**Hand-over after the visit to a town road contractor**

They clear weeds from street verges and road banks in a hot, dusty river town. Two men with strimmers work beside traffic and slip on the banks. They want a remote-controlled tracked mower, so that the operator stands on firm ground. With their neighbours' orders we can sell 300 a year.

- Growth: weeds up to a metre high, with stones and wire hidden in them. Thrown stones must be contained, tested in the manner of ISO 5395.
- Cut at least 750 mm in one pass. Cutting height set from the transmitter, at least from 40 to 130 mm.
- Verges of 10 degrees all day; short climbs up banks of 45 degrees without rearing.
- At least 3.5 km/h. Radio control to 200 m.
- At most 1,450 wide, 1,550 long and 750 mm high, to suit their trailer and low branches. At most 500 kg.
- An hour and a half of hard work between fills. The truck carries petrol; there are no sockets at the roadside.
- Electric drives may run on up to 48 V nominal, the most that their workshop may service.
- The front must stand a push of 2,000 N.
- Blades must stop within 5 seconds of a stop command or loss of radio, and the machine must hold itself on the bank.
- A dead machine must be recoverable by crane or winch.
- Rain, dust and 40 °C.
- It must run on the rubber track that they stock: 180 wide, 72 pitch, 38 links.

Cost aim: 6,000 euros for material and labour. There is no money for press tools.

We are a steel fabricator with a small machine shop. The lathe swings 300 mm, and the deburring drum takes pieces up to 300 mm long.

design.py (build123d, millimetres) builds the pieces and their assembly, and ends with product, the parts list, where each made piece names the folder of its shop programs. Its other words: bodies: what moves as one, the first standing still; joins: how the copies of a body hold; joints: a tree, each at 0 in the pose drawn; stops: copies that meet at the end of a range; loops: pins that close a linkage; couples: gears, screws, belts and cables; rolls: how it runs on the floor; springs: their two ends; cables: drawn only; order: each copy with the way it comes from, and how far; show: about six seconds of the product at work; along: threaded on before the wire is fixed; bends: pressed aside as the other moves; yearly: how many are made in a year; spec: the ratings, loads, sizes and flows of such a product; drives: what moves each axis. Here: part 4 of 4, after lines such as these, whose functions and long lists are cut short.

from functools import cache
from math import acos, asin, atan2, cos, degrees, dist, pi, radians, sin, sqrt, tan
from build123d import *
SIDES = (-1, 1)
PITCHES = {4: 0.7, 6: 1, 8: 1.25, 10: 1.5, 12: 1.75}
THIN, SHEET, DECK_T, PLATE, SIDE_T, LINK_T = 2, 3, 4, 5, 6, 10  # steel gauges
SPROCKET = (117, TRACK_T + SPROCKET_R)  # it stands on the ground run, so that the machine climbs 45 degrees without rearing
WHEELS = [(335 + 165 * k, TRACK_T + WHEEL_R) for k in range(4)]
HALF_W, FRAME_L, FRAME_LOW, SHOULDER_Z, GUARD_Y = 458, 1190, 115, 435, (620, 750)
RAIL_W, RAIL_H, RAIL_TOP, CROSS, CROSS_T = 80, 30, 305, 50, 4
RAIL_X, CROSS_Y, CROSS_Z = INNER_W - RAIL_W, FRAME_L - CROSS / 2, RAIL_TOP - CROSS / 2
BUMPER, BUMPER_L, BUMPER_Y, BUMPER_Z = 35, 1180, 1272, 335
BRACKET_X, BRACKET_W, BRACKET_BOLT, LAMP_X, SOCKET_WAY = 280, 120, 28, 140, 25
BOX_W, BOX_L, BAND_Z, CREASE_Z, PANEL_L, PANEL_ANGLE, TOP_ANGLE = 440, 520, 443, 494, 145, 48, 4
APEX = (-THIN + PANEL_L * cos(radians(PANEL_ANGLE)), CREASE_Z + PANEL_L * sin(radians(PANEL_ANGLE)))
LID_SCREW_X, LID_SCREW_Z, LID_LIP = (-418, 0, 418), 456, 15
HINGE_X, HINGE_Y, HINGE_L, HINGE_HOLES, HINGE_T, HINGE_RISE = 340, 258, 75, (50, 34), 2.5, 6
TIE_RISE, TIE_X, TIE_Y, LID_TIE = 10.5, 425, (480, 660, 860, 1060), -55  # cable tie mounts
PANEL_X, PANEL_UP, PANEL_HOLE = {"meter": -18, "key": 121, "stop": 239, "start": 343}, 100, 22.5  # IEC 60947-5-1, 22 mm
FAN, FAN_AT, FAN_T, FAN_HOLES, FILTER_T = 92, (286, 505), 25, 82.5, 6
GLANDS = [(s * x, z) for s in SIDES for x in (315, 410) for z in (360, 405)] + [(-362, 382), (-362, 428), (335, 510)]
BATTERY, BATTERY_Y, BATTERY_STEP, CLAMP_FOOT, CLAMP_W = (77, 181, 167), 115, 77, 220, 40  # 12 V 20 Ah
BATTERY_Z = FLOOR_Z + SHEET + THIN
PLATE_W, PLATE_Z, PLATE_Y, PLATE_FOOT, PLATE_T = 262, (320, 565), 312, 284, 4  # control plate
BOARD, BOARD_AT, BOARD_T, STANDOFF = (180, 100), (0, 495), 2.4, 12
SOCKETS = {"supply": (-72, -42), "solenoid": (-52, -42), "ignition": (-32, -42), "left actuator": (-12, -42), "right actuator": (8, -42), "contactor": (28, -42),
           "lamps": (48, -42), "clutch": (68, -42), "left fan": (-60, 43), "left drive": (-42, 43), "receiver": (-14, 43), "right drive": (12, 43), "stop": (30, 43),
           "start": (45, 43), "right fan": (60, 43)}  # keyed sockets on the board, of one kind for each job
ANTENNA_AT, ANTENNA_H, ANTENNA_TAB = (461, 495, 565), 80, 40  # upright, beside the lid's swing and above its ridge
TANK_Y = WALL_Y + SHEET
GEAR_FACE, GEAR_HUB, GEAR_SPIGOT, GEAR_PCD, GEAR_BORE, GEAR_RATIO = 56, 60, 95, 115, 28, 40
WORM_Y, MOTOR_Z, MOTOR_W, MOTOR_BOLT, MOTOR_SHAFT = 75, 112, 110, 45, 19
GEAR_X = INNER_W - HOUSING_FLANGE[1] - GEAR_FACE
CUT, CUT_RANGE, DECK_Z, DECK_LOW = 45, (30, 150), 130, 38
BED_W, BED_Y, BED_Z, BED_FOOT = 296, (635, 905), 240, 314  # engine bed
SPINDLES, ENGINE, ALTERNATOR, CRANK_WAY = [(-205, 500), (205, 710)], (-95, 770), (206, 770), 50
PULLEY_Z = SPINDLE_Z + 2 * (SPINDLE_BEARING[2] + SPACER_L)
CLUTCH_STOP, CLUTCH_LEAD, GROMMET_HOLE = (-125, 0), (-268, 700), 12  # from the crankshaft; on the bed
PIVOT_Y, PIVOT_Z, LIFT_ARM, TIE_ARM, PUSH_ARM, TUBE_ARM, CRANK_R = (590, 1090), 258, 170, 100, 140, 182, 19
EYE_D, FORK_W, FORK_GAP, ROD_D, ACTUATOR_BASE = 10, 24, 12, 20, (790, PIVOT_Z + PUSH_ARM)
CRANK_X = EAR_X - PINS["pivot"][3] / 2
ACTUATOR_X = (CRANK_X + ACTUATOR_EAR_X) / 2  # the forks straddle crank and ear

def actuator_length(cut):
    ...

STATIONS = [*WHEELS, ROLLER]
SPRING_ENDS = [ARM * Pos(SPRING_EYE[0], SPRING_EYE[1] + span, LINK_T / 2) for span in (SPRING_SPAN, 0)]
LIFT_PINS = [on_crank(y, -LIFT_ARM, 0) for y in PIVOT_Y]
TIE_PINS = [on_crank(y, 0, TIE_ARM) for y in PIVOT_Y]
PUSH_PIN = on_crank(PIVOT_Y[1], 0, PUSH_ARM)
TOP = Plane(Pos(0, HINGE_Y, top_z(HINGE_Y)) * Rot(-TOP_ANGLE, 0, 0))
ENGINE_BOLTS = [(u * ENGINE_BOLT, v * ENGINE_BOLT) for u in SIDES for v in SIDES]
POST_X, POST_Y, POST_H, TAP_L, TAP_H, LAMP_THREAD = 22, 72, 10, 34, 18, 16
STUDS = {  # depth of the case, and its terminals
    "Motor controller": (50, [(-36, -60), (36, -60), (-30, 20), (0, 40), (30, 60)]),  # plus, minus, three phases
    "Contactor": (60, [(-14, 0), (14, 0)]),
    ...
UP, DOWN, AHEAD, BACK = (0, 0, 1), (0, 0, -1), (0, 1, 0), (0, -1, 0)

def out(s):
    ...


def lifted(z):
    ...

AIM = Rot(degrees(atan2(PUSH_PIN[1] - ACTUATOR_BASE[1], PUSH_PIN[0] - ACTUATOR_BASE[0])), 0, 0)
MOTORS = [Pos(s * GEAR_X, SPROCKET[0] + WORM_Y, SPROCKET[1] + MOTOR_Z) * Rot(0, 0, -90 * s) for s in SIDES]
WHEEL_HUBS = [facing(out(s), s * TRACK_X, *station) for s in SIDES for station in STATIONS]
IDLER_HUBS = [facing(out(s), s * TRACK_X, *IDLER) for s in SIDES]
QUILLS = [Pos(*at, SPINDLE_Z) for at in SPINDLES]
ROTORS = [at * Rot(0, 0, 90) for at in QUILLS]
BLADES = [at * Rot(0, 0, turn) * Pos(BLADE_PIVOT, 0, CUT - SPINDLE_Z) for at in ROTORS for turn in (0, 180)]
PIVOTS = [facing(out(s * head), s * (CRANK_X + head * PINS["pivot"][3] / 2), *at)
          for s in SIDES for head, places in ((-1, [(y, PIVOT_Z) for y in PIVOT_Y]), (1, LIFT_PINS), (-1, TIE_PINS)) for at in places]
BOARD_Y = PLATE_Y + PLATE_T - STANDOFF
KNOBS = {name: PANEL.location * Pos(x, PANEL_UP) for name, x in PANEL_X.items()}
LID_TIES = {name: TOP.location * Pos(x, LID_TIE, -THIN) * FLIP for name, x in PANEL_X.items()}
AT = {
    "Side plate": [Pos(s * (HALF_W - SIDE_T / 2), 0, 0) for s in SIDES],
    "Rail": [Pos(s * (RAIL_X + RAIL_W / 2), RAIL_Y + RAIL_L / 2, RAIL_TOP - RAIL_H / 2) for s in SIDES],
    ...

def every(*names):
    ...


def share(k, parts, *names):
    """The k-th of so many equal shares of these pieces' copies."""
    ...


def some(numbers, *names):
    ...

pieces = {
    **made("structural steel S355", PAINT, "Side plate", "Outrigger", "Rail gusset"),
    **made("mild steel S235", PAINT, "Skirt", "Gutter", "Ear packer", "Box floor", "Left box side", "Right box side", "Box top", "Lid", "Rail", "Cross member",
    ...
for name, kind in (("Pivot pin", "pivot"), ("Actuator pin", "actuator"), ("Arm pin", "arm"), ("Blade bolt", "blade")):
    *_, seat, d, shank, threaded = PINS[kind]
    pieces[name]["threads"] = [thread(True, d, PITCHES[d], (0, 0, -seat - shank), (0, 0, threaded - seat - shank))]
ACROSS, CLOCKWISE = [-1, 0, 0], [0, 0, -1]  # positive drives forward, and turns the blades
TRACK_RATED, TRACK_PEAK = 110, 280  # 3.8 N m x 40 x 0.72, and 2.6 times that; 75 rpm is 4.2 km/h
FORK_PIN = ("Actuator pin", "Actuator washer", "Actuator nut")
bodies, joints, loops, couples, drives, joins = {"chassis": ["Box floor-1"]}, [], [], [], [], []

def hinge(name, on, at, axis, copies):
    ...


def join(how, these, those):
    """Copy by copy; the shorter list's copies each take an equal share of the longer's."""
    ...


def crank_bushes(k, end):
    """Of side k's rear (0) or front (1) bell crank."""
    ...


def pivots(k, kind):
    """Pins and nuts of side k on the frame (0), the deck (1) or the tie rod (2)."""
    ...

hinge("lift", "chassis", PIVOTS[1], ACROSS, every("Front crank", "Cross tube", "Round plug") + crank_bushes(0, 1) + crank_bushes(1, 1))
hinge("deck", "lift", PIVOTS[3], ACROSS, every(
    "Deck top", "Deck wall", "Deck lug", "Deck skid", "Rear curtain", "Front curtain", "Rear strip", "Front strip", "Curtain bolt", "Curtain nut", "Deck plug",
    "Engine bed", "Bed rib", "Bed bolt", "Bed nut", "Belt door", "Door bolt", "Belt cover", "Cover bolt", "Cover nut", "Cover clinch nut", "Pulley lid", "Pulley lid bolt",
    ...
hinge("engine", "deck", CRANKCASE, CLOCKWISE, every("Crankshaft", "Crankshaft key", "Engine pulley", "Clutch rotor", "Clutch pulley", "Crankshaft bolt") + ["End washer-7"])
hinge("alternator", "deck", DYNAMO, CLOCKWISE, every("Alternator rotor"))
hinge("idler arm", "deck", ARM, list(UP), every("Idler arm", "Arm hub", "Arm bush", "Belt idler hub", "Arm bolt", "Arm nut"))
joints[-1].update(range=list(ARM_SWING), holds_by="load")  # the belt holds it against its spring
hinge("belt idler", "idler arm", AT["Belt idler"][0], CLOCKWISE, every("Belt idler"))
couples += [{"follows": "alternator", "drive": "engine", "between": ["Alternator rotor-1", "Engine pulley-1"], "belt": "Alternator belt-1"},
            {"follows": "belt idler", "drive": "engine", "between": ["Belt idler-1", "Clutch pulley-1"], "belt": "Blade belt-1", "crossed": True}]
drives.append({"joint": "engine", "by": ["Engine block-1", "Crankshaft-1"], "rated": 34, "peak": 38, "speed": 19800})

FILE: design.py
for k, (s, side) in enumerate(zip(SIDES, ("left", "right"))):
    n, track = k + 1, f"{side} track"
    hinge(track, "chassis", AT["Sprocket"][k], ACROSS, share(k, 2, "Sprocket", "Drive shaft", "Gearbox key", "Sprocket key", "Worm wheel", "Drive bearing inner")
          + some((2 * k, 2 * k + 1), "End washer", "End bolt"))
    hinge(f"{side} motor", "chassis", MOTORS[k], list(UP), share(k, 2, "Motor rotor", "Worm"))
    couples.append({"follows": f"{side} motor", "drive": track, "ratio": GEAR_RATIO, "between": [f"Worm-{n}", f"Worm wheel-{n}"], "unit": True})
    drives.append({"joint": track, "by": [f"Motor-{n}", f"Motor rotor-{n}"], "rated": TRACK_RATED, "peak": TRACK_PEAK, "speed": 450, "brake": True})
    riders = [(name, WHEEL_HUBS[hub], f"Road wheel-{hub + 1}", share(hub, len(WHEEL_HUBS), "Wheel bearing outer"), some([hub], "Wheel circlip"))
              for hub, name in enumerate([f"road wheel {j + 1}" for j in range(len(WHEELS))] + ["carrier roller"], k * len(STATIONS))]
    riders.append(("idler", IDLER_HUBS[k], f"Idler-{n}", share(k, 2, "Idler bearing outer"), some([k], "Idler circlip") + some([2 + k], "Outer spacer")))
    for name, at, rim, outer_rings, retainers in riders:
        hinge(f"{side} {name}", "chassis", at, ACROSS, [rim, *outer_rings, *retainers])
        couples.append({"follows": f"{side} {name}", "drive": track, "between": [rim, f"Sprocket-{n}"], "belt": f"Track-{n}"})
        join("press", outer_rings, [rim])

    hinge(f"{side} rear crank", "chassis", PIVOTS[6 * k], ACROSS, [f"Rear crank-{n}"] + crank_bushes(k, 0))
    hinge(f"{side} tie rod", "lift", PIVOTS[6 * k + 5], ACROSS, [f"Tie rod-{n}"] + pivots(k, 2))
    hinge(f"{side} actuator", "chassis", AT["Actuator"][k], ACROSS, [f"Actuator-{n}"] + some([2 * k], *FORK_PIN))
    bodies[f"{side} ram"] = [f"Actuator rod-{n}"] + some([2 * k + 1], *FORK_PIN)
    joints.append({"name": f"{side} ram", "type": "slide", "on": f"{side} actuator", "moves": f"{side} ram", "at": [s * ACTUATOR_X, *PUSH_PIN],
                   "axis": list(Plane(AIM).y_dir), "range": [round(actuator_length(cut) - actuator_length(CUT), 1) for cut in CUT_RANGE]})
    drives.append({"joint": f"{side} ram", "by": [f"Actuator-{n}", f"Actuator rod-{n}"], "rated": 2000, "peak": 2500, "speed": 6, "brake": True})
    loops += [{"between": ["deck", f"{side} rear crank"], "at": [s * CRANK_X, *LIFT_PINS[0]], "axis": ACROSS},
              {"between": [f"{side} tie rod", f"{side} rear crank"], "at": [s * CRANK_X, *TIE_PINS[0]], "axis": ACROSS},
              {"between": [f"{side} ram", "lift"], "at": [s * ACTUATOR_X, *PUSH_PIN], "axis": ACROSS}]
    join("press", crank_bushes(k, 0), [f"Rear crank-{n}"])
    join("press", crank_bushes(k, 1), [f"Front crank-{n}"])

    hinge(f"{side} spindle", "deck", QUILLS[k], CLOCKWISE, share(k, 2, "Spindle shaft", "Spindle bearing inner", "Pulley key", "Spindle pulley", "Blade bar", "Bar bolt", "Blade bolt", "Blade nut")
          + share(k, 4, "Inner spacer") + some([4 + k], "End washer", "End bolt"))
    couples.append({"follows": f"{side} spindle", "drive": "engine", "between": [f"Spindle pulley-{n}", "Clutch pulley-1"], "belt": "Blade belt-1"})
    for i in (0, 1):
        hinge(f"{side} blade {i + 1}", f"{side} spindle", BLADES[2 * k + i], CLOCKWISE, some([2 * k + i], "Swing blade"))

# With its three screws out, the lid stays where it is put (hinges 12 N m, weight 8 N m), and folds right back onto the box's sides
LID_OPEN, UNSCREWED = round(180 + degrees(asin(2 * HINGE_RISE / (HINGE_Y - APEX[0]))), 1), 13 * 360
for k, at in enumerate(AT["Lid screw"], 1):
    bodies[f"lid screw {k}"] = [f"Lid screw-{k}"]
    joints.append({"name": f"lid screw {k}", "type": "screw", "on": "chassis", "moves": f"lid screw {k}", "at": list(at.position), "axis": list(BACK),
                   "pitch": PITCHES[6], "range": [0, UNSCREWED], "comes_out": True})
hinge("lid", "chassis", TOP.location * lifted(HINGE_RISE), ACROSS,
      every("Lid", "Lid leaf", "Voltmeter", "Key switch", "Stop button", "Start button", "Panel nut", "Lid tie mount", "Side seal", "Gutter seal")
      + some(range(4), "Hinge screw", "Hinge nut"))
joints[-1].update(range=[0, LID_OPEN], holds_by=["Fixed leaf-1", "Lid leaf-1"], after={f"lid screw {k + 1}": UNSCREWED for k in range(len(LID_SCREW_X))})

# MIG fillet welds; the battery tray is spot welded and the filler neck spin welded
for these, those in (("Side plate", "Box floor"), ("Side plate", "Skirt"), ("Skirt", "Box floor"), ("Rail", "Side plate"), ("Rail", "Cross member"),
                     ("Side plate", "Cross member"), ("Pivot ear", "Rail"), ("Ear packer", "Rail"), ("Actuator ear", "Ear packer"), ("Gutter", "Box top"), ("Engine nut", "Engine bed"),
                     ("Rail gusset", "Box floor"), ("Rail gusset", "Side plate"), ("Rail", "Rail gusset"), ("Lower rail", "Rail gusset"),
                     ("Lower rail", "Side plate"), ("Lower rail", "Rail"), ("Tow eye", "Cross member"), ("Curtain rail", "Cross member"), ("Antenna tab", "Right box side"),
                     ("Bed rib", "Engine bed"), ("Deck skid", "Deck wall"), ("Spring ear", "Deck top"), ("Idler arm", "Arm hub"),
                     ("Outrigger", "Side plate"), ("Outrigger", "Track beam"),
                     ("Roller bracket", "Track beam"), ("Battery tray", "Box floor"), ("Tank shelf", "Box floor"), ("Box top", "Box floor"),
                     ("Bumper bracket", "Bumper"), ("Thrust nut", "Adjuster lug"), ("Filler neck", "Fuel tank"), ("Deck wall", "Deck top"), ("Deck lug", "Deck top"), ("Front crank", "Cross tube")):
    join("weld", every(these), every(those))
join("weld", every("Left box side", "Right box side"), every("Side plate"))
join("weld", every("Left box side", "Right box side"), every("Box top"))
join("weld", every("Adjuster lug"), some((0, 0, 1, 1), "Track beam") + every("Engine bed"))
for these, those in (("Drive bearing inner", "Drive shaft"), ("Spindle bearing inner", "Spindle shaft"), ("Arm bush", "Arm hub"),
                     ("Tube plug", "Bumper"), ("Round plug", "Cross tube"), ("Lid nut", "Skirt"), ("Standoff", "Control plate"), ("Plate nut", "Control plate"),
                     ("Cover clinch nut", "Belt cover"), ("Hood nut", "Engine bed"), ("Grommet", "Engine bed"), ("Deck plug", "Deck top"), ("Fuel outlet", "Fuel tank")):
    join("press", every(these), every(those))
join("press", every("Strap nut"), every("Tank shelf", "Box floor"))
join("press", every("Chassis curtain nut"), every("Skirt", "Curtain rail"))
for these, those in (("Motor collar", "Box floor"), ("Battery pad", "Battery clamp"), ("End pad", "Battery clamp"), ("Tank pad", "Tank strap"), ("Lid tie mount", "Lid"),
                     ("Side seal", "Lid"), ("Gutter seal", "Lid")):
    join("glue", every(these), every(those))
join("glue", every("Tie mount"), [rail for rail in every("Rail") for _ in TIE_Y] + 2 * every("Cross member"))
join("press", every("Hinge nut"), every("Lid", "Box top"))


# ---------------------------------------------------------------- Order of assembly
# Clinch nuts go into the loose sheets, and weld nuts are unplated; each weldment is coated before anything is bolted to it.
# Every screw without a lock nut, but for the lid's and the tensioners', gets medium thread locker. Pivot pins take 30 N m, blade bolts 40.
# The holes of pivot ears and deck lugs are drilled in line after welding.

def put(copies, way=None, travel=60):
    return {"put": copies, **({"from": list(way), "travel": travel} if way else {})}


def built(name, steps, way=None, travel=0, path=None):
    """A group that is built aside, and its way in."""
    return [{"group": name, "steps": steps}, {"put": [f"@{name}"], "path": path} if path else put([f"@{name}"], way, travel)]


def through_lid(copies, *moves):
    """Down through the open lid, then forward under the fixed top."""
    return {"put": copies, "path": [*moves, [0, -150, 0], [0, 0, 300]]}


def wound(copies):
    """Endless belts and tracks are looped on with their tensioners slack or levered back."""
    return {"put": copies, "in_place": "wound"}


def driven(name, numbers=None, travel=None):
    """Steps that bring these copies in along their own axis, those that share a way together."""
    ways = {}
    for k in range(len(AT[name])) if numbers is None else numbers:
        ways.setdefault(tuple(round(v, 4) for v in Plane(AT[name][k]).z_dir), []).append(every(name)[k])
    return [put(copies, way, travel or 40) for way, copies in ways.items()]


def tensioner(numbers):
    return driven("Lock nut", numbers, 10) + driven("Adjuster screw", numbers, 55)


def beam_steps(k, s):
    return built(f"track beam {k + 1}", [
        put(share(k, 2, "Track beam")), put(share(k, 2, "Roller bracket"), UP), put(share(k, 2, "Outrigger"), UP, 100),
        put(some([2 * k], "Adjuster lug"), out(s)), put(some([2 * k + 1], "Adjuster lug"), out(-s)), *driven("Thrust nut", (2 * k, 2 * k + 1))], out(s), 100)


def bearing_pair(name, k, pair, way):
    """Two 6205s go into their bore with both spacers between them, and the circlip follows."""
    bearing = lambda j: put(some([2 * k + j], f"{name} bearing inner", f"{name} bearing outer"), way, 80)
    return [bearing(0), put(some([pair], "Outer spacer") + some([2 * pair], "Inner spacer"), way), bearing(1), put(some([k], f"{name} circlip"), way)]


def wheel_steps(k, s):
    steps = []
    for hub, way in enumerate([DOWN] * len(WHEELS) + [UP], k * len(STATIONS)):
        steps += built(f"wheel {hub + 1}", [
            put(some([hub], "Road wheel")), *[put(some([2 * hub + j], "Wheel bearing inner", "Wheel bearing outer"), out(s)) for j in (0, 1)],
            put(some([hub], "Wheel circlip"), out(s)), put(some([hub], "Axle"), out(-s), 100), put(some([hub], "Axle sleeve"), out(s))], way, 220)
    return steps + built(f"idler {k + 1}", [put(some([k], "Idler")), *bearing_pair("Idler", k, 2 + k, out(s)), put(some([k], "Idler axle"), out(-s), 100),
                                            put(some([5 + 2 * k], "Inner spacer"), out(s))], AHEAD, 220)


def drive_steps(k, s):
    side = lambda *names: share(k, 2, *names)
    return [
        *[through_lid(side(name), [-150 * s, -20, 0]) for name in ("Fan filter", "Fan")], put(side("Fan screw"), out(s)), through_lid(side("Fan nut"), [-150 * s, 0, 0]),
        put(side("Axle housing"), out(-s), 110),
        {"put": side("Gearbox", "Worm wheel", "Worm", "Motor", "Motor rotor"), "path": [[-4 * s, 0, 0], [0, 0, -460]]},
        put(side("Gearbox bolt"), out(s)),
        through_lid(side("Motor collar")[:1], [0, 60, 0], [-160 * s, 0, 30]), {"put": side("Motor collar")[1:], "path": [[0, -60, 0], [-60 * s, 0, 0], [0, 0, 320]]},
        # The bearing is pressed on at the bench, with the shaft's collar on the anvil; shaft and bearing then slide in as one
        *built(f"drive shaft {k + 1}", [put(side("Drive shaft")), put(side("Drive bearing inner", "Drive bearing outer"), out(s), 80),
                                        put(side("Gearbox key"), BACK)], out(s), 280),
        put(side("Drive circlip"), out(s), 80),
        put(side("Sprocket key"), BACK, 20),
        put(side("Sprocket"), out(s), 100),
        *driven("End washer", (2 * k, 2 * k + 1)), *driven("End bolt", (2 * k, 2 * k + 1))]


def spindle_steps(k):
    side = lambda *names: share(k, 2, *names)
    return [
        *built(f"spindle {k + 1}", [put(side("Spindle housing")), *bearing_pair("Spindle", k, k, UP), put(side("Spindle shaft"), DOWN, 110)], DOWN, 110),
        put(side("Housing bolt"), UP), put(some([2 * k + 1], "Inner spacer"), UP), put(side("Pulley key"), Plane(ROTORS[k]).x_dir, 20),
        put(side("Spindle pulley"), UP), *driven("End washer", [4 + k]), *driven("End bolt", [4 + k])]


def rotor_steps(k):
    side = lambda *names: share(k, 2, *names)
    return [*built(f"rotor {k + 1}", [put(side("Blade bar")), put(side("Swing blade"), DOWN), put(side("Blade bolt"), DOWN), put(side("Blade nut"), UP)], DOWN, 60),
            put(side("Bar bolt"), DOWN)]


def pin_steps(kind):
    numbers = [6 * k + 2 * kind + end for k in (0, 1) for end in (0, 1)]
    # The frame's nuts come up between the deck and the front curtain's rail
    nuts = [{"put": some([numbers[2 * k + end]], "Pivot nut"), "path": [[20 * s, 0, 0], [0, 0, -25], [0, 1070 - y, 0], [0, 0, -300]]}
            for k, s in enumerate(SIDES) for end, y in enumerate(PIVOT_Y)]
    return driven("Pivot pin", numbers, 42) + (driven("Pivot nut", numbers, 20) if kind else nuts)


deck_steps = [
    put(every("Deck top")), put(every("Deck wall"), DOWN), put(every("Deck skid"), DOWN), put(every("Deck lug", "Spring ear"), UP),
    *spindle_steps(0), *spindle_steps(1), *driven("Arm washer", [0]),
    *built("idler arm", [put(every("Arm hub")), put(every("Idler arm"), UP), put(["Arm bush-1"], DOWN), put(["Arm bush-2"], UP),
                         put(every("Belt idler", "Belt idler hub"), DOWN), *driven("Arm bolt", travel=70), *driven("Arm nut")], UP, 80),
    *driven("Arm pin", travel=100), *driven("Arm washer", [1]), *driven("Arm pin nut"), put(every("Idler spring"), UP),
    *built("engine and bed", [
        put(every("Engine bed")), *driven("Hood nut"), put(["Bed rib-1"], BACK), put(["Bed rib-2"], AHEAD), *driven("Engine nut"),
        put(["Adjuster lug-5"], UP), *driven("Thrust nut", [4], 20), *tensioner([4]), *driven("Stop bolt", travel=55), *driven("Stop nut", travel=50), *driven("Grommet"),
        put(every("Engine block", "Engine shroud", "Silencer", "Crankshaft"), UP, 130),
        *[{"put": [bolt], "path": [[0, 0, 62], [0, 2 * y, 0] if y < 0 else [2 * x, 0, 0]]} for bolt, (x, y) in zip(every("Engine bolt"), ENGINE_BOLTS)],
        put(every("Crankshaft key"), out(1), 20), put(every("Engine pulley"), DOWN, 110),
        put(every("Alternator", "Alternator rotor"), UP, 90), *driven("Alternator bolt", travel=45), *driven("Alternator washer", travel=20), *driven("Alternator nut", travel=20),
        wound(every("Alternator belt")),
        put(every("Clutch rotor", "Clutch pulley", "Clutch field"), DOWN, 90), *driven("End washer", [6]), *driven("Crankshaft bolt")], UP, 100),
    *driven("Bed bolt"), *driven("Bed nut"), put(every("Deck plug"), DOWN),
    wound(every("Blade belt")),  # it passes under the clutch's bolt, which stays in
    *built("belt cover", [put(every("Belt cover")), *driven("Cover clinch nut")], UP, 110), *driven("Cover bolt"), *driven("Cover nut"),
    *[step for name in ("Belt door", "Door bolt", "Inspection plate", "Inspection bolt", "Pulley lid", "Pulley lid bolt") for step in driven(name)],
    put(every("Alternator hood"), UP, 200), *driven("Hood bolt"),
    *[step for name in ("Rear curtain", "Rear strip", "Front curtain", "Front strip", "Curtain bolt", "Curtain nut") for step in driven(name)],
    *[step for k in (0, 1) for step in built(f"rear crank {k + 1}", [put(share(k, 2, "Rear crank")), put(crank_bushes(k, 0), out(1))], UP, 100)],
    *built("front cranks", [put(every("Cross tube")), put(["Front crank-1"], out(-1)), put(["Front crank-2"], out(1)),
                            put(crank_bushes(0, 1) + crank_bushes(1, 1), out(1))], AHEAD, 200),
    *pin_steps(1)]

order = [
    put(every("Box floor")), *driven("Strap nut", (2, 3)), put(every("Battery tray"), UP),
    *built("shelf", [put(every("Tank shelf")), *driven("Strap nut", (0, 1))], AHEAD, 60), put(["Side plate-1"], out(-1)), put(["Side plate-2"], out(1)),
    *built("skirt", [put(every("Skirt")), *driven("Lid nut"), *driven("Chassis curtain nut", range(7))], BACK, 60),
    put(every("Rail gusset"), AHEAD), put(every("Lower rail"), UP), put(every("Rail"), UP), put(every("Cross member"), AHEAD), put(every("Tow eye"), AHEAD),
    *built("curtain rail", [put(every("Curtain rail")), *driven("Chassis curtain nut", range(7, 14))], DOWN, 60),
    put(every("Pivot ear"), UP), put(every("Ear packer"), UP), put(every("Actuator ear"), UP),
    put(["Left box side-1"], out(-1)), put(["Right box side-1"], out(1)), put(every("Antenna tab"), out(1)),
    *built("box top", [put(every("Box top")), *driven("Hinge nut", range(4, 8)), put(every("Gutter"), DOWN)], UP, 60),
    *beam_steps(0, -1), *beam_steps(1, 1),
    *driven("Tie mount"), *driven("Gland"), through_lid(every("Gland nut")),
    *wheel_steps(0, -1), *wheel_steps(1, 1),
    *driven("Axle washer", travel=10), *driven("Axle bolt", travel=30), *driven("Adjuster block", travel=10), *driven("Idler bolt", travel=120), *tensioner(range(4)),
    *drive_steps(0, -1), *drive_steps(1, 1), *driven("Antenna"), *driven("Antenna nut"),
    *built("deck", deck_steps, DOWN, 470), *pin_steps(0),
    put(every("Tie rod"), UP), *pin_steps(2),
    *[{"put": share(k, 2, "Actuator", "Actuator rod"), "turn": {"at": [0, *PUSH_PIN], "axis": ACROSS, "angle": 10}, "path": [[0, -52, 0], [0, 0, 120]]} for k in (0, 1)],
    *driven("Actuator pin", travel=45), *driven("Actuator washer", travel=20), *driven("Actuator nut", travel=20), *driven("Round plug", travel=20),
    wound(every("Track")),
    *built("control plate", [
        put(every("Control plate")), put(every("Standoff"), AHEAD), *driven("Plate nut"),
        put(every("Motor controller", "Contactor", "Converter", "Starter solenoid", "Blade fuses", "Fuse box", "Receiver", "Control board"), BACK),
        *driven("Unit screw"), *driven("Board screw")], path=[[0, -150, 0], [0, 0, 300]]),
    *driven("Plate bolt"), *[put([battery], UP, 320) for battery in every("Battery")],
    *built("battery clamp", [put(every("Battery clamp")), put(every("Battery pad", "End pad"), DOWN, 180)], UP, 320), *driven("Clamp bolt"), *driven("Clamp nut", travel=20),
    *built("tank", [put(every("Fuel tank")), *driven("Filler neck"), put(every("Fuel outlet", "Pickup hose", "Pickup weight"), UP, 200), *driven("Tank cap")], path=[[0, 5, 0], [0, 0, 260]]),
    *[step for k in (0, 1) for step in built(f"strap {k + 1}", [put(share(k, 2, "Tank strap")), put(share(k, 2, "Tank pad"), DOWN)], path=[[0, 5, 0], [0, 0, 260]])],
    *driven("Strap bolt", travel=15),
    *built("lid", [put(every("Lid")), *driven("Hinge nut", range(4)), *[step for name in ("Voltmeter", "Key switch", "Stop button", "Start button") for step in driven(name, travel=50)],
                   *driven("Panel nut", travel=45), *driven("Lid tie mount"), put(every("Side seal"), DOWN), put(every("Gutter seal"), DOWN),
                   *[put(share(k, 2, "Fixed leaf", "Lid leaf"), UP) for k in (0, 1)],
                   *driven("Hinge screw", range(4))], UP, 200),
    *driven("Hinge screw", range(4, 8)), *driven("Lid screw"),
    *driven("Lamp"), *driven("Lamp bolt", travel=70),
    *built("bumper", [put(every("Bumper")), put(every("Bumper bracket"), BACK), *driven("Tube plug")], AHEAD, 100),
    *driven("Bumper bolt"), *driven("Bumper nut", travel=60),
    *driven("Chassis curtain"), *driven("Chassis strip"), *driven("Chassis curtain bolt"),
    *rotor_steps(0), *rotor_steps(1)]

# ---------------------------------------------------------------- Cables

def cable(d, finish, *way):
    """Straight runs between corners, bent to four diameters; a name in the way changes the body that carries what follows."""
    body, corners = "chassis", []
    for item in way:
        if isinstance(item, str):
            body = item
        else:
            corners.append((body, Vector(item)))
    runs_ = [b - a for (_, a), (_, b) in zip(corners, corners[1:])]
    through = [(*corners[0], runs_[0].normalized())]
    for (body, at), a, b in zip(corners[1:], runs_, runs_[1:]):
        back = 4 * d * tan(radians(a.get_angle(b) / 2))
        through += [(body, at - a.normalized() * back, a.normalized()), (body, at + b.normalized() * back, b.normalized())]
    through.append((*corners[-1], runs_[-1].normalized()))
    return {"d": d, "finish": finish, "through": [[body, [round(v, 2) for v in at], [round(v, 3) for v in heading]] for body, at, heading in through]}


def post(battery, pole):
    """Battery 0 is the starter's, 1 to 4 are in series; pole is 1 for plus, on the left, and -1 for minus."""
    return (battery - 2) * BATTERY_STEP - pole * POST_X, BATTERY_Y + POST_Y, BATTERY_Z + BATTERY[2] + POST_H + 2


def stud(name, k, copy=0):
    depth, places = STUDS[name]
    return tuple((AT[name][copy] * Pos(*places[k], depth + POST_H + 2)).position)


def socket(name):
    """Straight back from a socket of the board, clear of its relays."""
    x, z = BOARD_AT[0] + SOCKETS[name][0], BOARD_AT[1] + SOCKETS[name][1]
    return (x, BOARD_Y - BOARD_T, z), (x, BOARD_Y - 40, z)


def onto_lid(name, beside=0):
    """A slack loop under the hinge, then through the lid's tie mount and into the back of a unit on the panel."""
    tie, back = LID_TIES[name] * Pos(beside, 0, TIE_RISE), KNOBS[name] * Pos(beside, 0)
    return [(PANEL_X[name] + beside, 236, 500), "lid", *(tuple(at.position) for at in (tie * Pos(0, -28), tie * Pos(0, 30), back * Pos(0, 25, -65), back * lifted(-60), back * lifted(-40)))]


def outlet(k, inside=285):
    """Through the k-th gland, from inside."""
    x, z = GLANDS[k]
    return (x, inside, z), (x, TANK_Y + 62, z)


def on_rail(s, y, beside):
    return s * (TIE_X + beside), y, RAIL_TOP + TIE_RISE


def on_engine(x, y, z):
    return ENGINE[0] + x, ENGINE[1] + y, BED_Z + z


def to_alternator(pole, x):
    return [(at, ALTERNATOR[1] + 16 * pole, BED_Z + 125) for at in (x, ALTERNATOR[0] + 76)]


RED, DARK, GREY = "red plastic", "black rubber", "grey plastic"
HEAVY, PHASE, LEAD, TWIN, HOSE = 7, 5.5, 3.6, 6, 12  # 16 mm2, 6 mm2, 2.5 mm2, 2 x 1 mm2, 8 mm fuel hose
HALL, COIL, COAX, SIGNAL = 7, 5, 5, 4  # 7 x 0.5 mm2, 2 x 0.75 mm2, RG58, and two or three cores of 0.25 mm2 for the board's 2.5 mm sockets
CONTROLLER, FUSES, HANDS = "Motor controller", "Blade fuses", tuple(zip(SIDES, ("left", "right")))
MOTOR_BOX = (GEAR_X - 30, SPROCKET[0] + WORM_Y, SPROCKET[1] + MOTOR_Z + 228)

# 48 V, 60 A at rated power, 150 A for seconds: batteries 2 to 5 in series > slow 125 A fuse > contactor > two 80 A controllers.
#   The alternator (45 A) joins behind the fuse. It and the converter hold the blocks at their float voltage, where these limit their own charging current.
#   Behind the contactor, a 10 A fuse feeds converter and voltmeter, so nothing drains a parked machine.
#   Each controller: three phases, and a seven-core lead (three Hall signals, their supply, the brake), to its motor; a pulse lead from the board.
# 12 V, 8 A while mowing, 16 A with the lift, 100 A to crank: battery 1 > starter solenoid > starter; and > 25 A fuse, where the converter (15 A) joins
#   > main switch > board, 20 A fuse. The board's relays feed the blade clutch (4 A), both actuators (3 A each at this load, own limit switches), the lamps,
#   and the coils of contactor and solenoid. The blades have their own switch on the transmitter, and the starter works only while they are off.
#   A 2 A fuse on the board guards the thin leads of the fans and the stop button (0.8 A with all relay coils).
#   The fans run with the main switch, and blow in through their grilles and filters; the air passes motors and controllers and leaves by the floor's slots.
# 5 V, 0.1 A: the board's regulator, for its processor and the receiver.
# The stop button opens the feed of all relay coils: the contactor drops, the track brakes close, the clutch lets go and brakes the blades in about 3 s,
#   and a resting contact earths the ignition. Loss of radio does the same.
cables = [
    *[cable(HEAVY, RED, post(k, -1), post(k + 1, 1)) for k in (1, 2, 3)],
    cable(HEAVY, RED, post(1, 1), (-102, 230, 476), (-112, 262, 490), stud("Fuse box", 0)),
    cable(HEAVY, RED, stud("Fuse box", 1), (-95, 250, 440), (-40, 238, 410), stud("Contactor", 0)),
    cable(HEAVY, RED, stud("Contactor", 1), (60, 238, 372), stud(CONTROLLER, 0, 1)),
    cable(HEAVY, RED, stud("Contactor", 1), (0, 230, 330), (-180, 230, 330), stud(CONTROLLER, 0, 0)),
    cable(HEAVY, DARK, post(4, -1), (215, 225, 478), (235, 235, 410), stud(CONTROLLER, 1, 1)),
    cable(HEAVY, DARK, stud(CONTROLLER, 1, 1), (180, 218, 315), (-110, 218, 315), stud(CONTROLLER, 1, 0)),
    *[cable(PHASE, colour, (s * MOTOR_BOX[0], MOTOR_BOX[1] + y, MOTOR_BOX[2]), (s * 305, MOTOR_BOX[1] + y, MOTOR_BOX[2]),
            Vector(stud(CONTROLLER, i, k)) + Vector(s * 30, -10, 12), stud(CONTROLLER, i, k))
      for k, s in enumerate(SIDES) for i, y, colour in ((2, -18, "yellow plastic"), (3, -6, "green plastic"), (4, 6, "blue plastic"))],
    *[cable(HALL, DARK, (s * MOTOR_BOX[0], MOTOR_BOX[1] + 18, MOTOR_BOX[2]), (s * 310, MOTOR_BOX[1] + 18, MOTOR_BOX[2]), (s * 225, 290, 555), (s * 225, 290, 510)) for s in SIDES],
    *[cable(SIGNAL, GREY, *socket(f"{side} drive"), (s * 110, 262, 556), (s * 165, 290, 550), (s * 165, 290, 510)) for s, side in HANDS],
    cable(HEAVY, RED, stud("Fuse box", 1), (-75, 228, 425), (260, 215, 400), (315, 268, 360), outlet(4)[1], (290, 500, 430),
          "deck", (314, 660, 370), *to_alternator(-1, 314)),
    cable(HEAVY, DARK, stud(CONTROLLER, 1, 1), (275, 238, 405), *outlet(5), (315, 520, 465), "deck", (326, 680, 380), *to_alternator(1, 326)),
    cable(LEAD, RED, stud("Contactor", 1), (5, 228, 400), (-42, 240, 398), stud(FUSES, 2)),
    cable(LEAD, RED, stud(FUSES, 3), (-42, 236, 350), (50, 234, 352), stud("Converter", 0)),
    cable(LEAD, DARK, stud("Converter", 1), (125, 240, 395), (200, 238, 392), stud(CONTROLLER, 1, 1)),
    cable(LEAD, RED, stud("Converter", 2), (45, 238, 342), (-56, 240, 342), stud(FUSES, 1)),
    cable(LEAD, DARK, stud("Converter", 3), (90, 218, 345), (-110, 214, 430), (-132, 220, 478), post(0, -1)),
    cable(HEAVY, RED, post(0, 1), (-165, 232, 478), (-135, 234, 420), stud("Starter solenoid", 0)),
    cable(HEAVY, RED, stud("Starter solenoid", 1), (-135, 232, 348), (-280, 232, 348), *outlet(0), (-300, 500, 410), "deck", on_engine(-128, -160, 100), on_engine(-128, -91, 100)),
    cable(HEAVY, DARK, post(0, -1), (-150, 225, 486), (-270, 225, 430), *outlet(1), (-270, 510, 440), "deck", on_engine(-80, -180, 75), on_engine(-75, -122, 70)),
    cable(LEAD, RED, post(0, 1), (-165, 218, 482), (-68, 236, 415), stud(FUSES, 0)),
    cable(LEAD, RED, stud(FUSES, 1), (-70, 222, 365), (155, 222, 455), *onto_lid("key", -3)),
    cable(LEAD, RED, *socket("supply"), (-40, 240, 470), (60, 240, 470), *onto_lid("key", 3)),
    cable(LEAD, DARK, *socket("supply"), (-100, 225, 484), post(0, -1)),
    cable(LEAD, GREY, stud(FUSES, 3), (-50, 228, 362), (65, 218, 455), *onto_lid("meter", -3)),
    cable(LEAD, DARK, stud("Converter", 1), (95, 246, 430), (-70, 234, 455), *onto_lid("meter", 3)),
    cable(SIGNAL, GREY, *socket("stop"), (150, 240, 495), *onto_lid("stop")),
    cable(SIGNAL, GREY, *socket("start"), (160, 228, 505), (290, 242, 490), *onto_lid("start")[1:]),
    cable(SIGNAL, GREY, *socket("receiver"), (112, 262, 505), (112, PLATE_Y - 16, 505)),
    cable(COAX, DARK, (128, PLATE_Y - 8, 515), (132, 302, 545), (280, 295, 545), *outlet(10, 295), (400, ANTENNA_AT[1], 510),
          (*ANTENNA_AT[:2], 510), (*ANTENNA_AT[:2], ANTENNA_AT[2] - 16)),
    cable(COIL, GREY, *socket("solenoid"), (-100, 282, 435), (-103, 282, 402)),
    cable(COIL, GREY, *socket("contactor"), (0, 270, 426), (0, 282, 405)),
    *[cable(SIGNAL, DARK, *socket(f"{side} fan"), (s * 130, 262, 564), (s * 365, 286, 562), (s * 380, 286, 549), (s * (BOX_W - THIN - FILTER_T - FAN_T), 286, 549)) for s, side in HANDS],
    cable(TWIN, GREY, *socket("ignition"), (-80, 222, 432), (-270, 236, 390), (-315, 275, 382), *outlet(8), (-350, 460, 440), (-260, 540, 440),
          "deck", on_engine(-65, -175, 130), on_engine(-60, -128, 120)),
    cable(TWIN, DARK, *socket("clutch"), (0, 214, 440), (-270, 236, 445), (-325, 280, 440), *outlet(9), (-335, 480, 475), (-290, 570, 440),
          "deck", (*CLUTCH_LEAD, BED_Z + 75), (*CLUTCH_LEAD, PULLEY_Z + 50), on_engine(-65, -26, PULLEY_Z + 50 - BED_Z)),
    *[cable(TWIN, DARK, *socket(f"{side} actuator"), (s * 70, 225, 432), (s * 255, 232, 345), (s * 310, 285, 335), *outlet(k), on_rail(s, 445, -3), on_rail(s, 700, -3),
            (s * 400, 725, 400), f"{side} actuator", (s * ACTUATOR_X, 765, 445), (s * ACTUATOR_X, ACTUATOR_BASE[0] + 23, 442))
      for (s, side), k in zip(HANDS, (2, 6))],
    *[cable(TWIN, DARK, *socket("lamps"), (48 + s * 60, 228, 436), (s * 270, 232, 425), (s * 325, 280, 425), *outlet(k), on_rail(s, 452, 3), on_rail(s, CROSS_Y, 3),
            (s * 205, CROSS_Y, RAIL_TOP + TIE_RISE), (s * (LAMP_X + 20), FRAME_L + 10, RAIL_TOP + 20), (s * (LAMP_X + 10), FRAME_L + 40, CROSS_Z + 26)) for s, k in zip(SIDES, (3, 7))],
    cable(HOSE, DARK, *[tuple((AT["Fuel outlet"][0] * Pos(-x, 0, TAP_H)).position) for x in (TAP_L, 200)], (-290, 590, 490), "deck", (-316, 720, 400),
          on_engine(-221, 45, 125), on_engine(-158, 45, 125)),
]

product = {
    "name": "Remote-controlled tracked mower",
    "yearly": 300,
    "pieces": pieces,
    "bodies": bodies,
    "joins": joins,
    "joints": joints,
    "stops": [{"joint": "lid", "at": LID_OPEN, "between": ["Lid-1", "Left box side-1"]}],
    "loops": loops,
    "couples": couples,
    "drives": drives,
    "springs": [{"copy": "Idler spring-1", "from": ["deck", list(SPRING_ENDS[0].position)], "to": ["idler arm", list(SPRING_ENDS[1].position)]}],
    "bends": [["Blade belt-1", "Belt idler-1"]],
    # It rolls on its tracks, inside which these wheels run
    "rolls": {"along": list(AHEAD), "wheels": [["left road wheel 1", "Road wheel-1"], ["right road wheel 1", "Road wheel-6"]], "driven_by": "left road wheel 1"},
    "cables": cables,
    "order": order,
    "show": [
        {"move": {"engine": 720, "left ram": 80}, "seconds": 1.5},
        {"move": {"engine": 1440, "left ram": -10}, "seconds": 1.5},
        {"move": {"engine": 3240, "left track": 270, "right track": 270}, "seconds": 2, "steady": True},
        {"move": {"engine": 4320, "left track": 0, "right track": 0, "left ram": 0}, "seconds": 1.5},
    ],
    "spec": {
        "grams": 400000, "size": [1300, 1365, 645], "volts": 48,
        # Peak torque on each sprocket, and a push of half the machine's weight on the bumper
        "loads": [*({"joint": f"{side} track", "newton_metres": TRACK_PEAK} for side in ("left", "right")),
                  {"on": "Bumper-1", "newtons": 2000, "way": list(BACK), "at": [0, BUMPER_Y + BUMPER, BUMPER_Z + BUMPER / 2]}],
    },
}
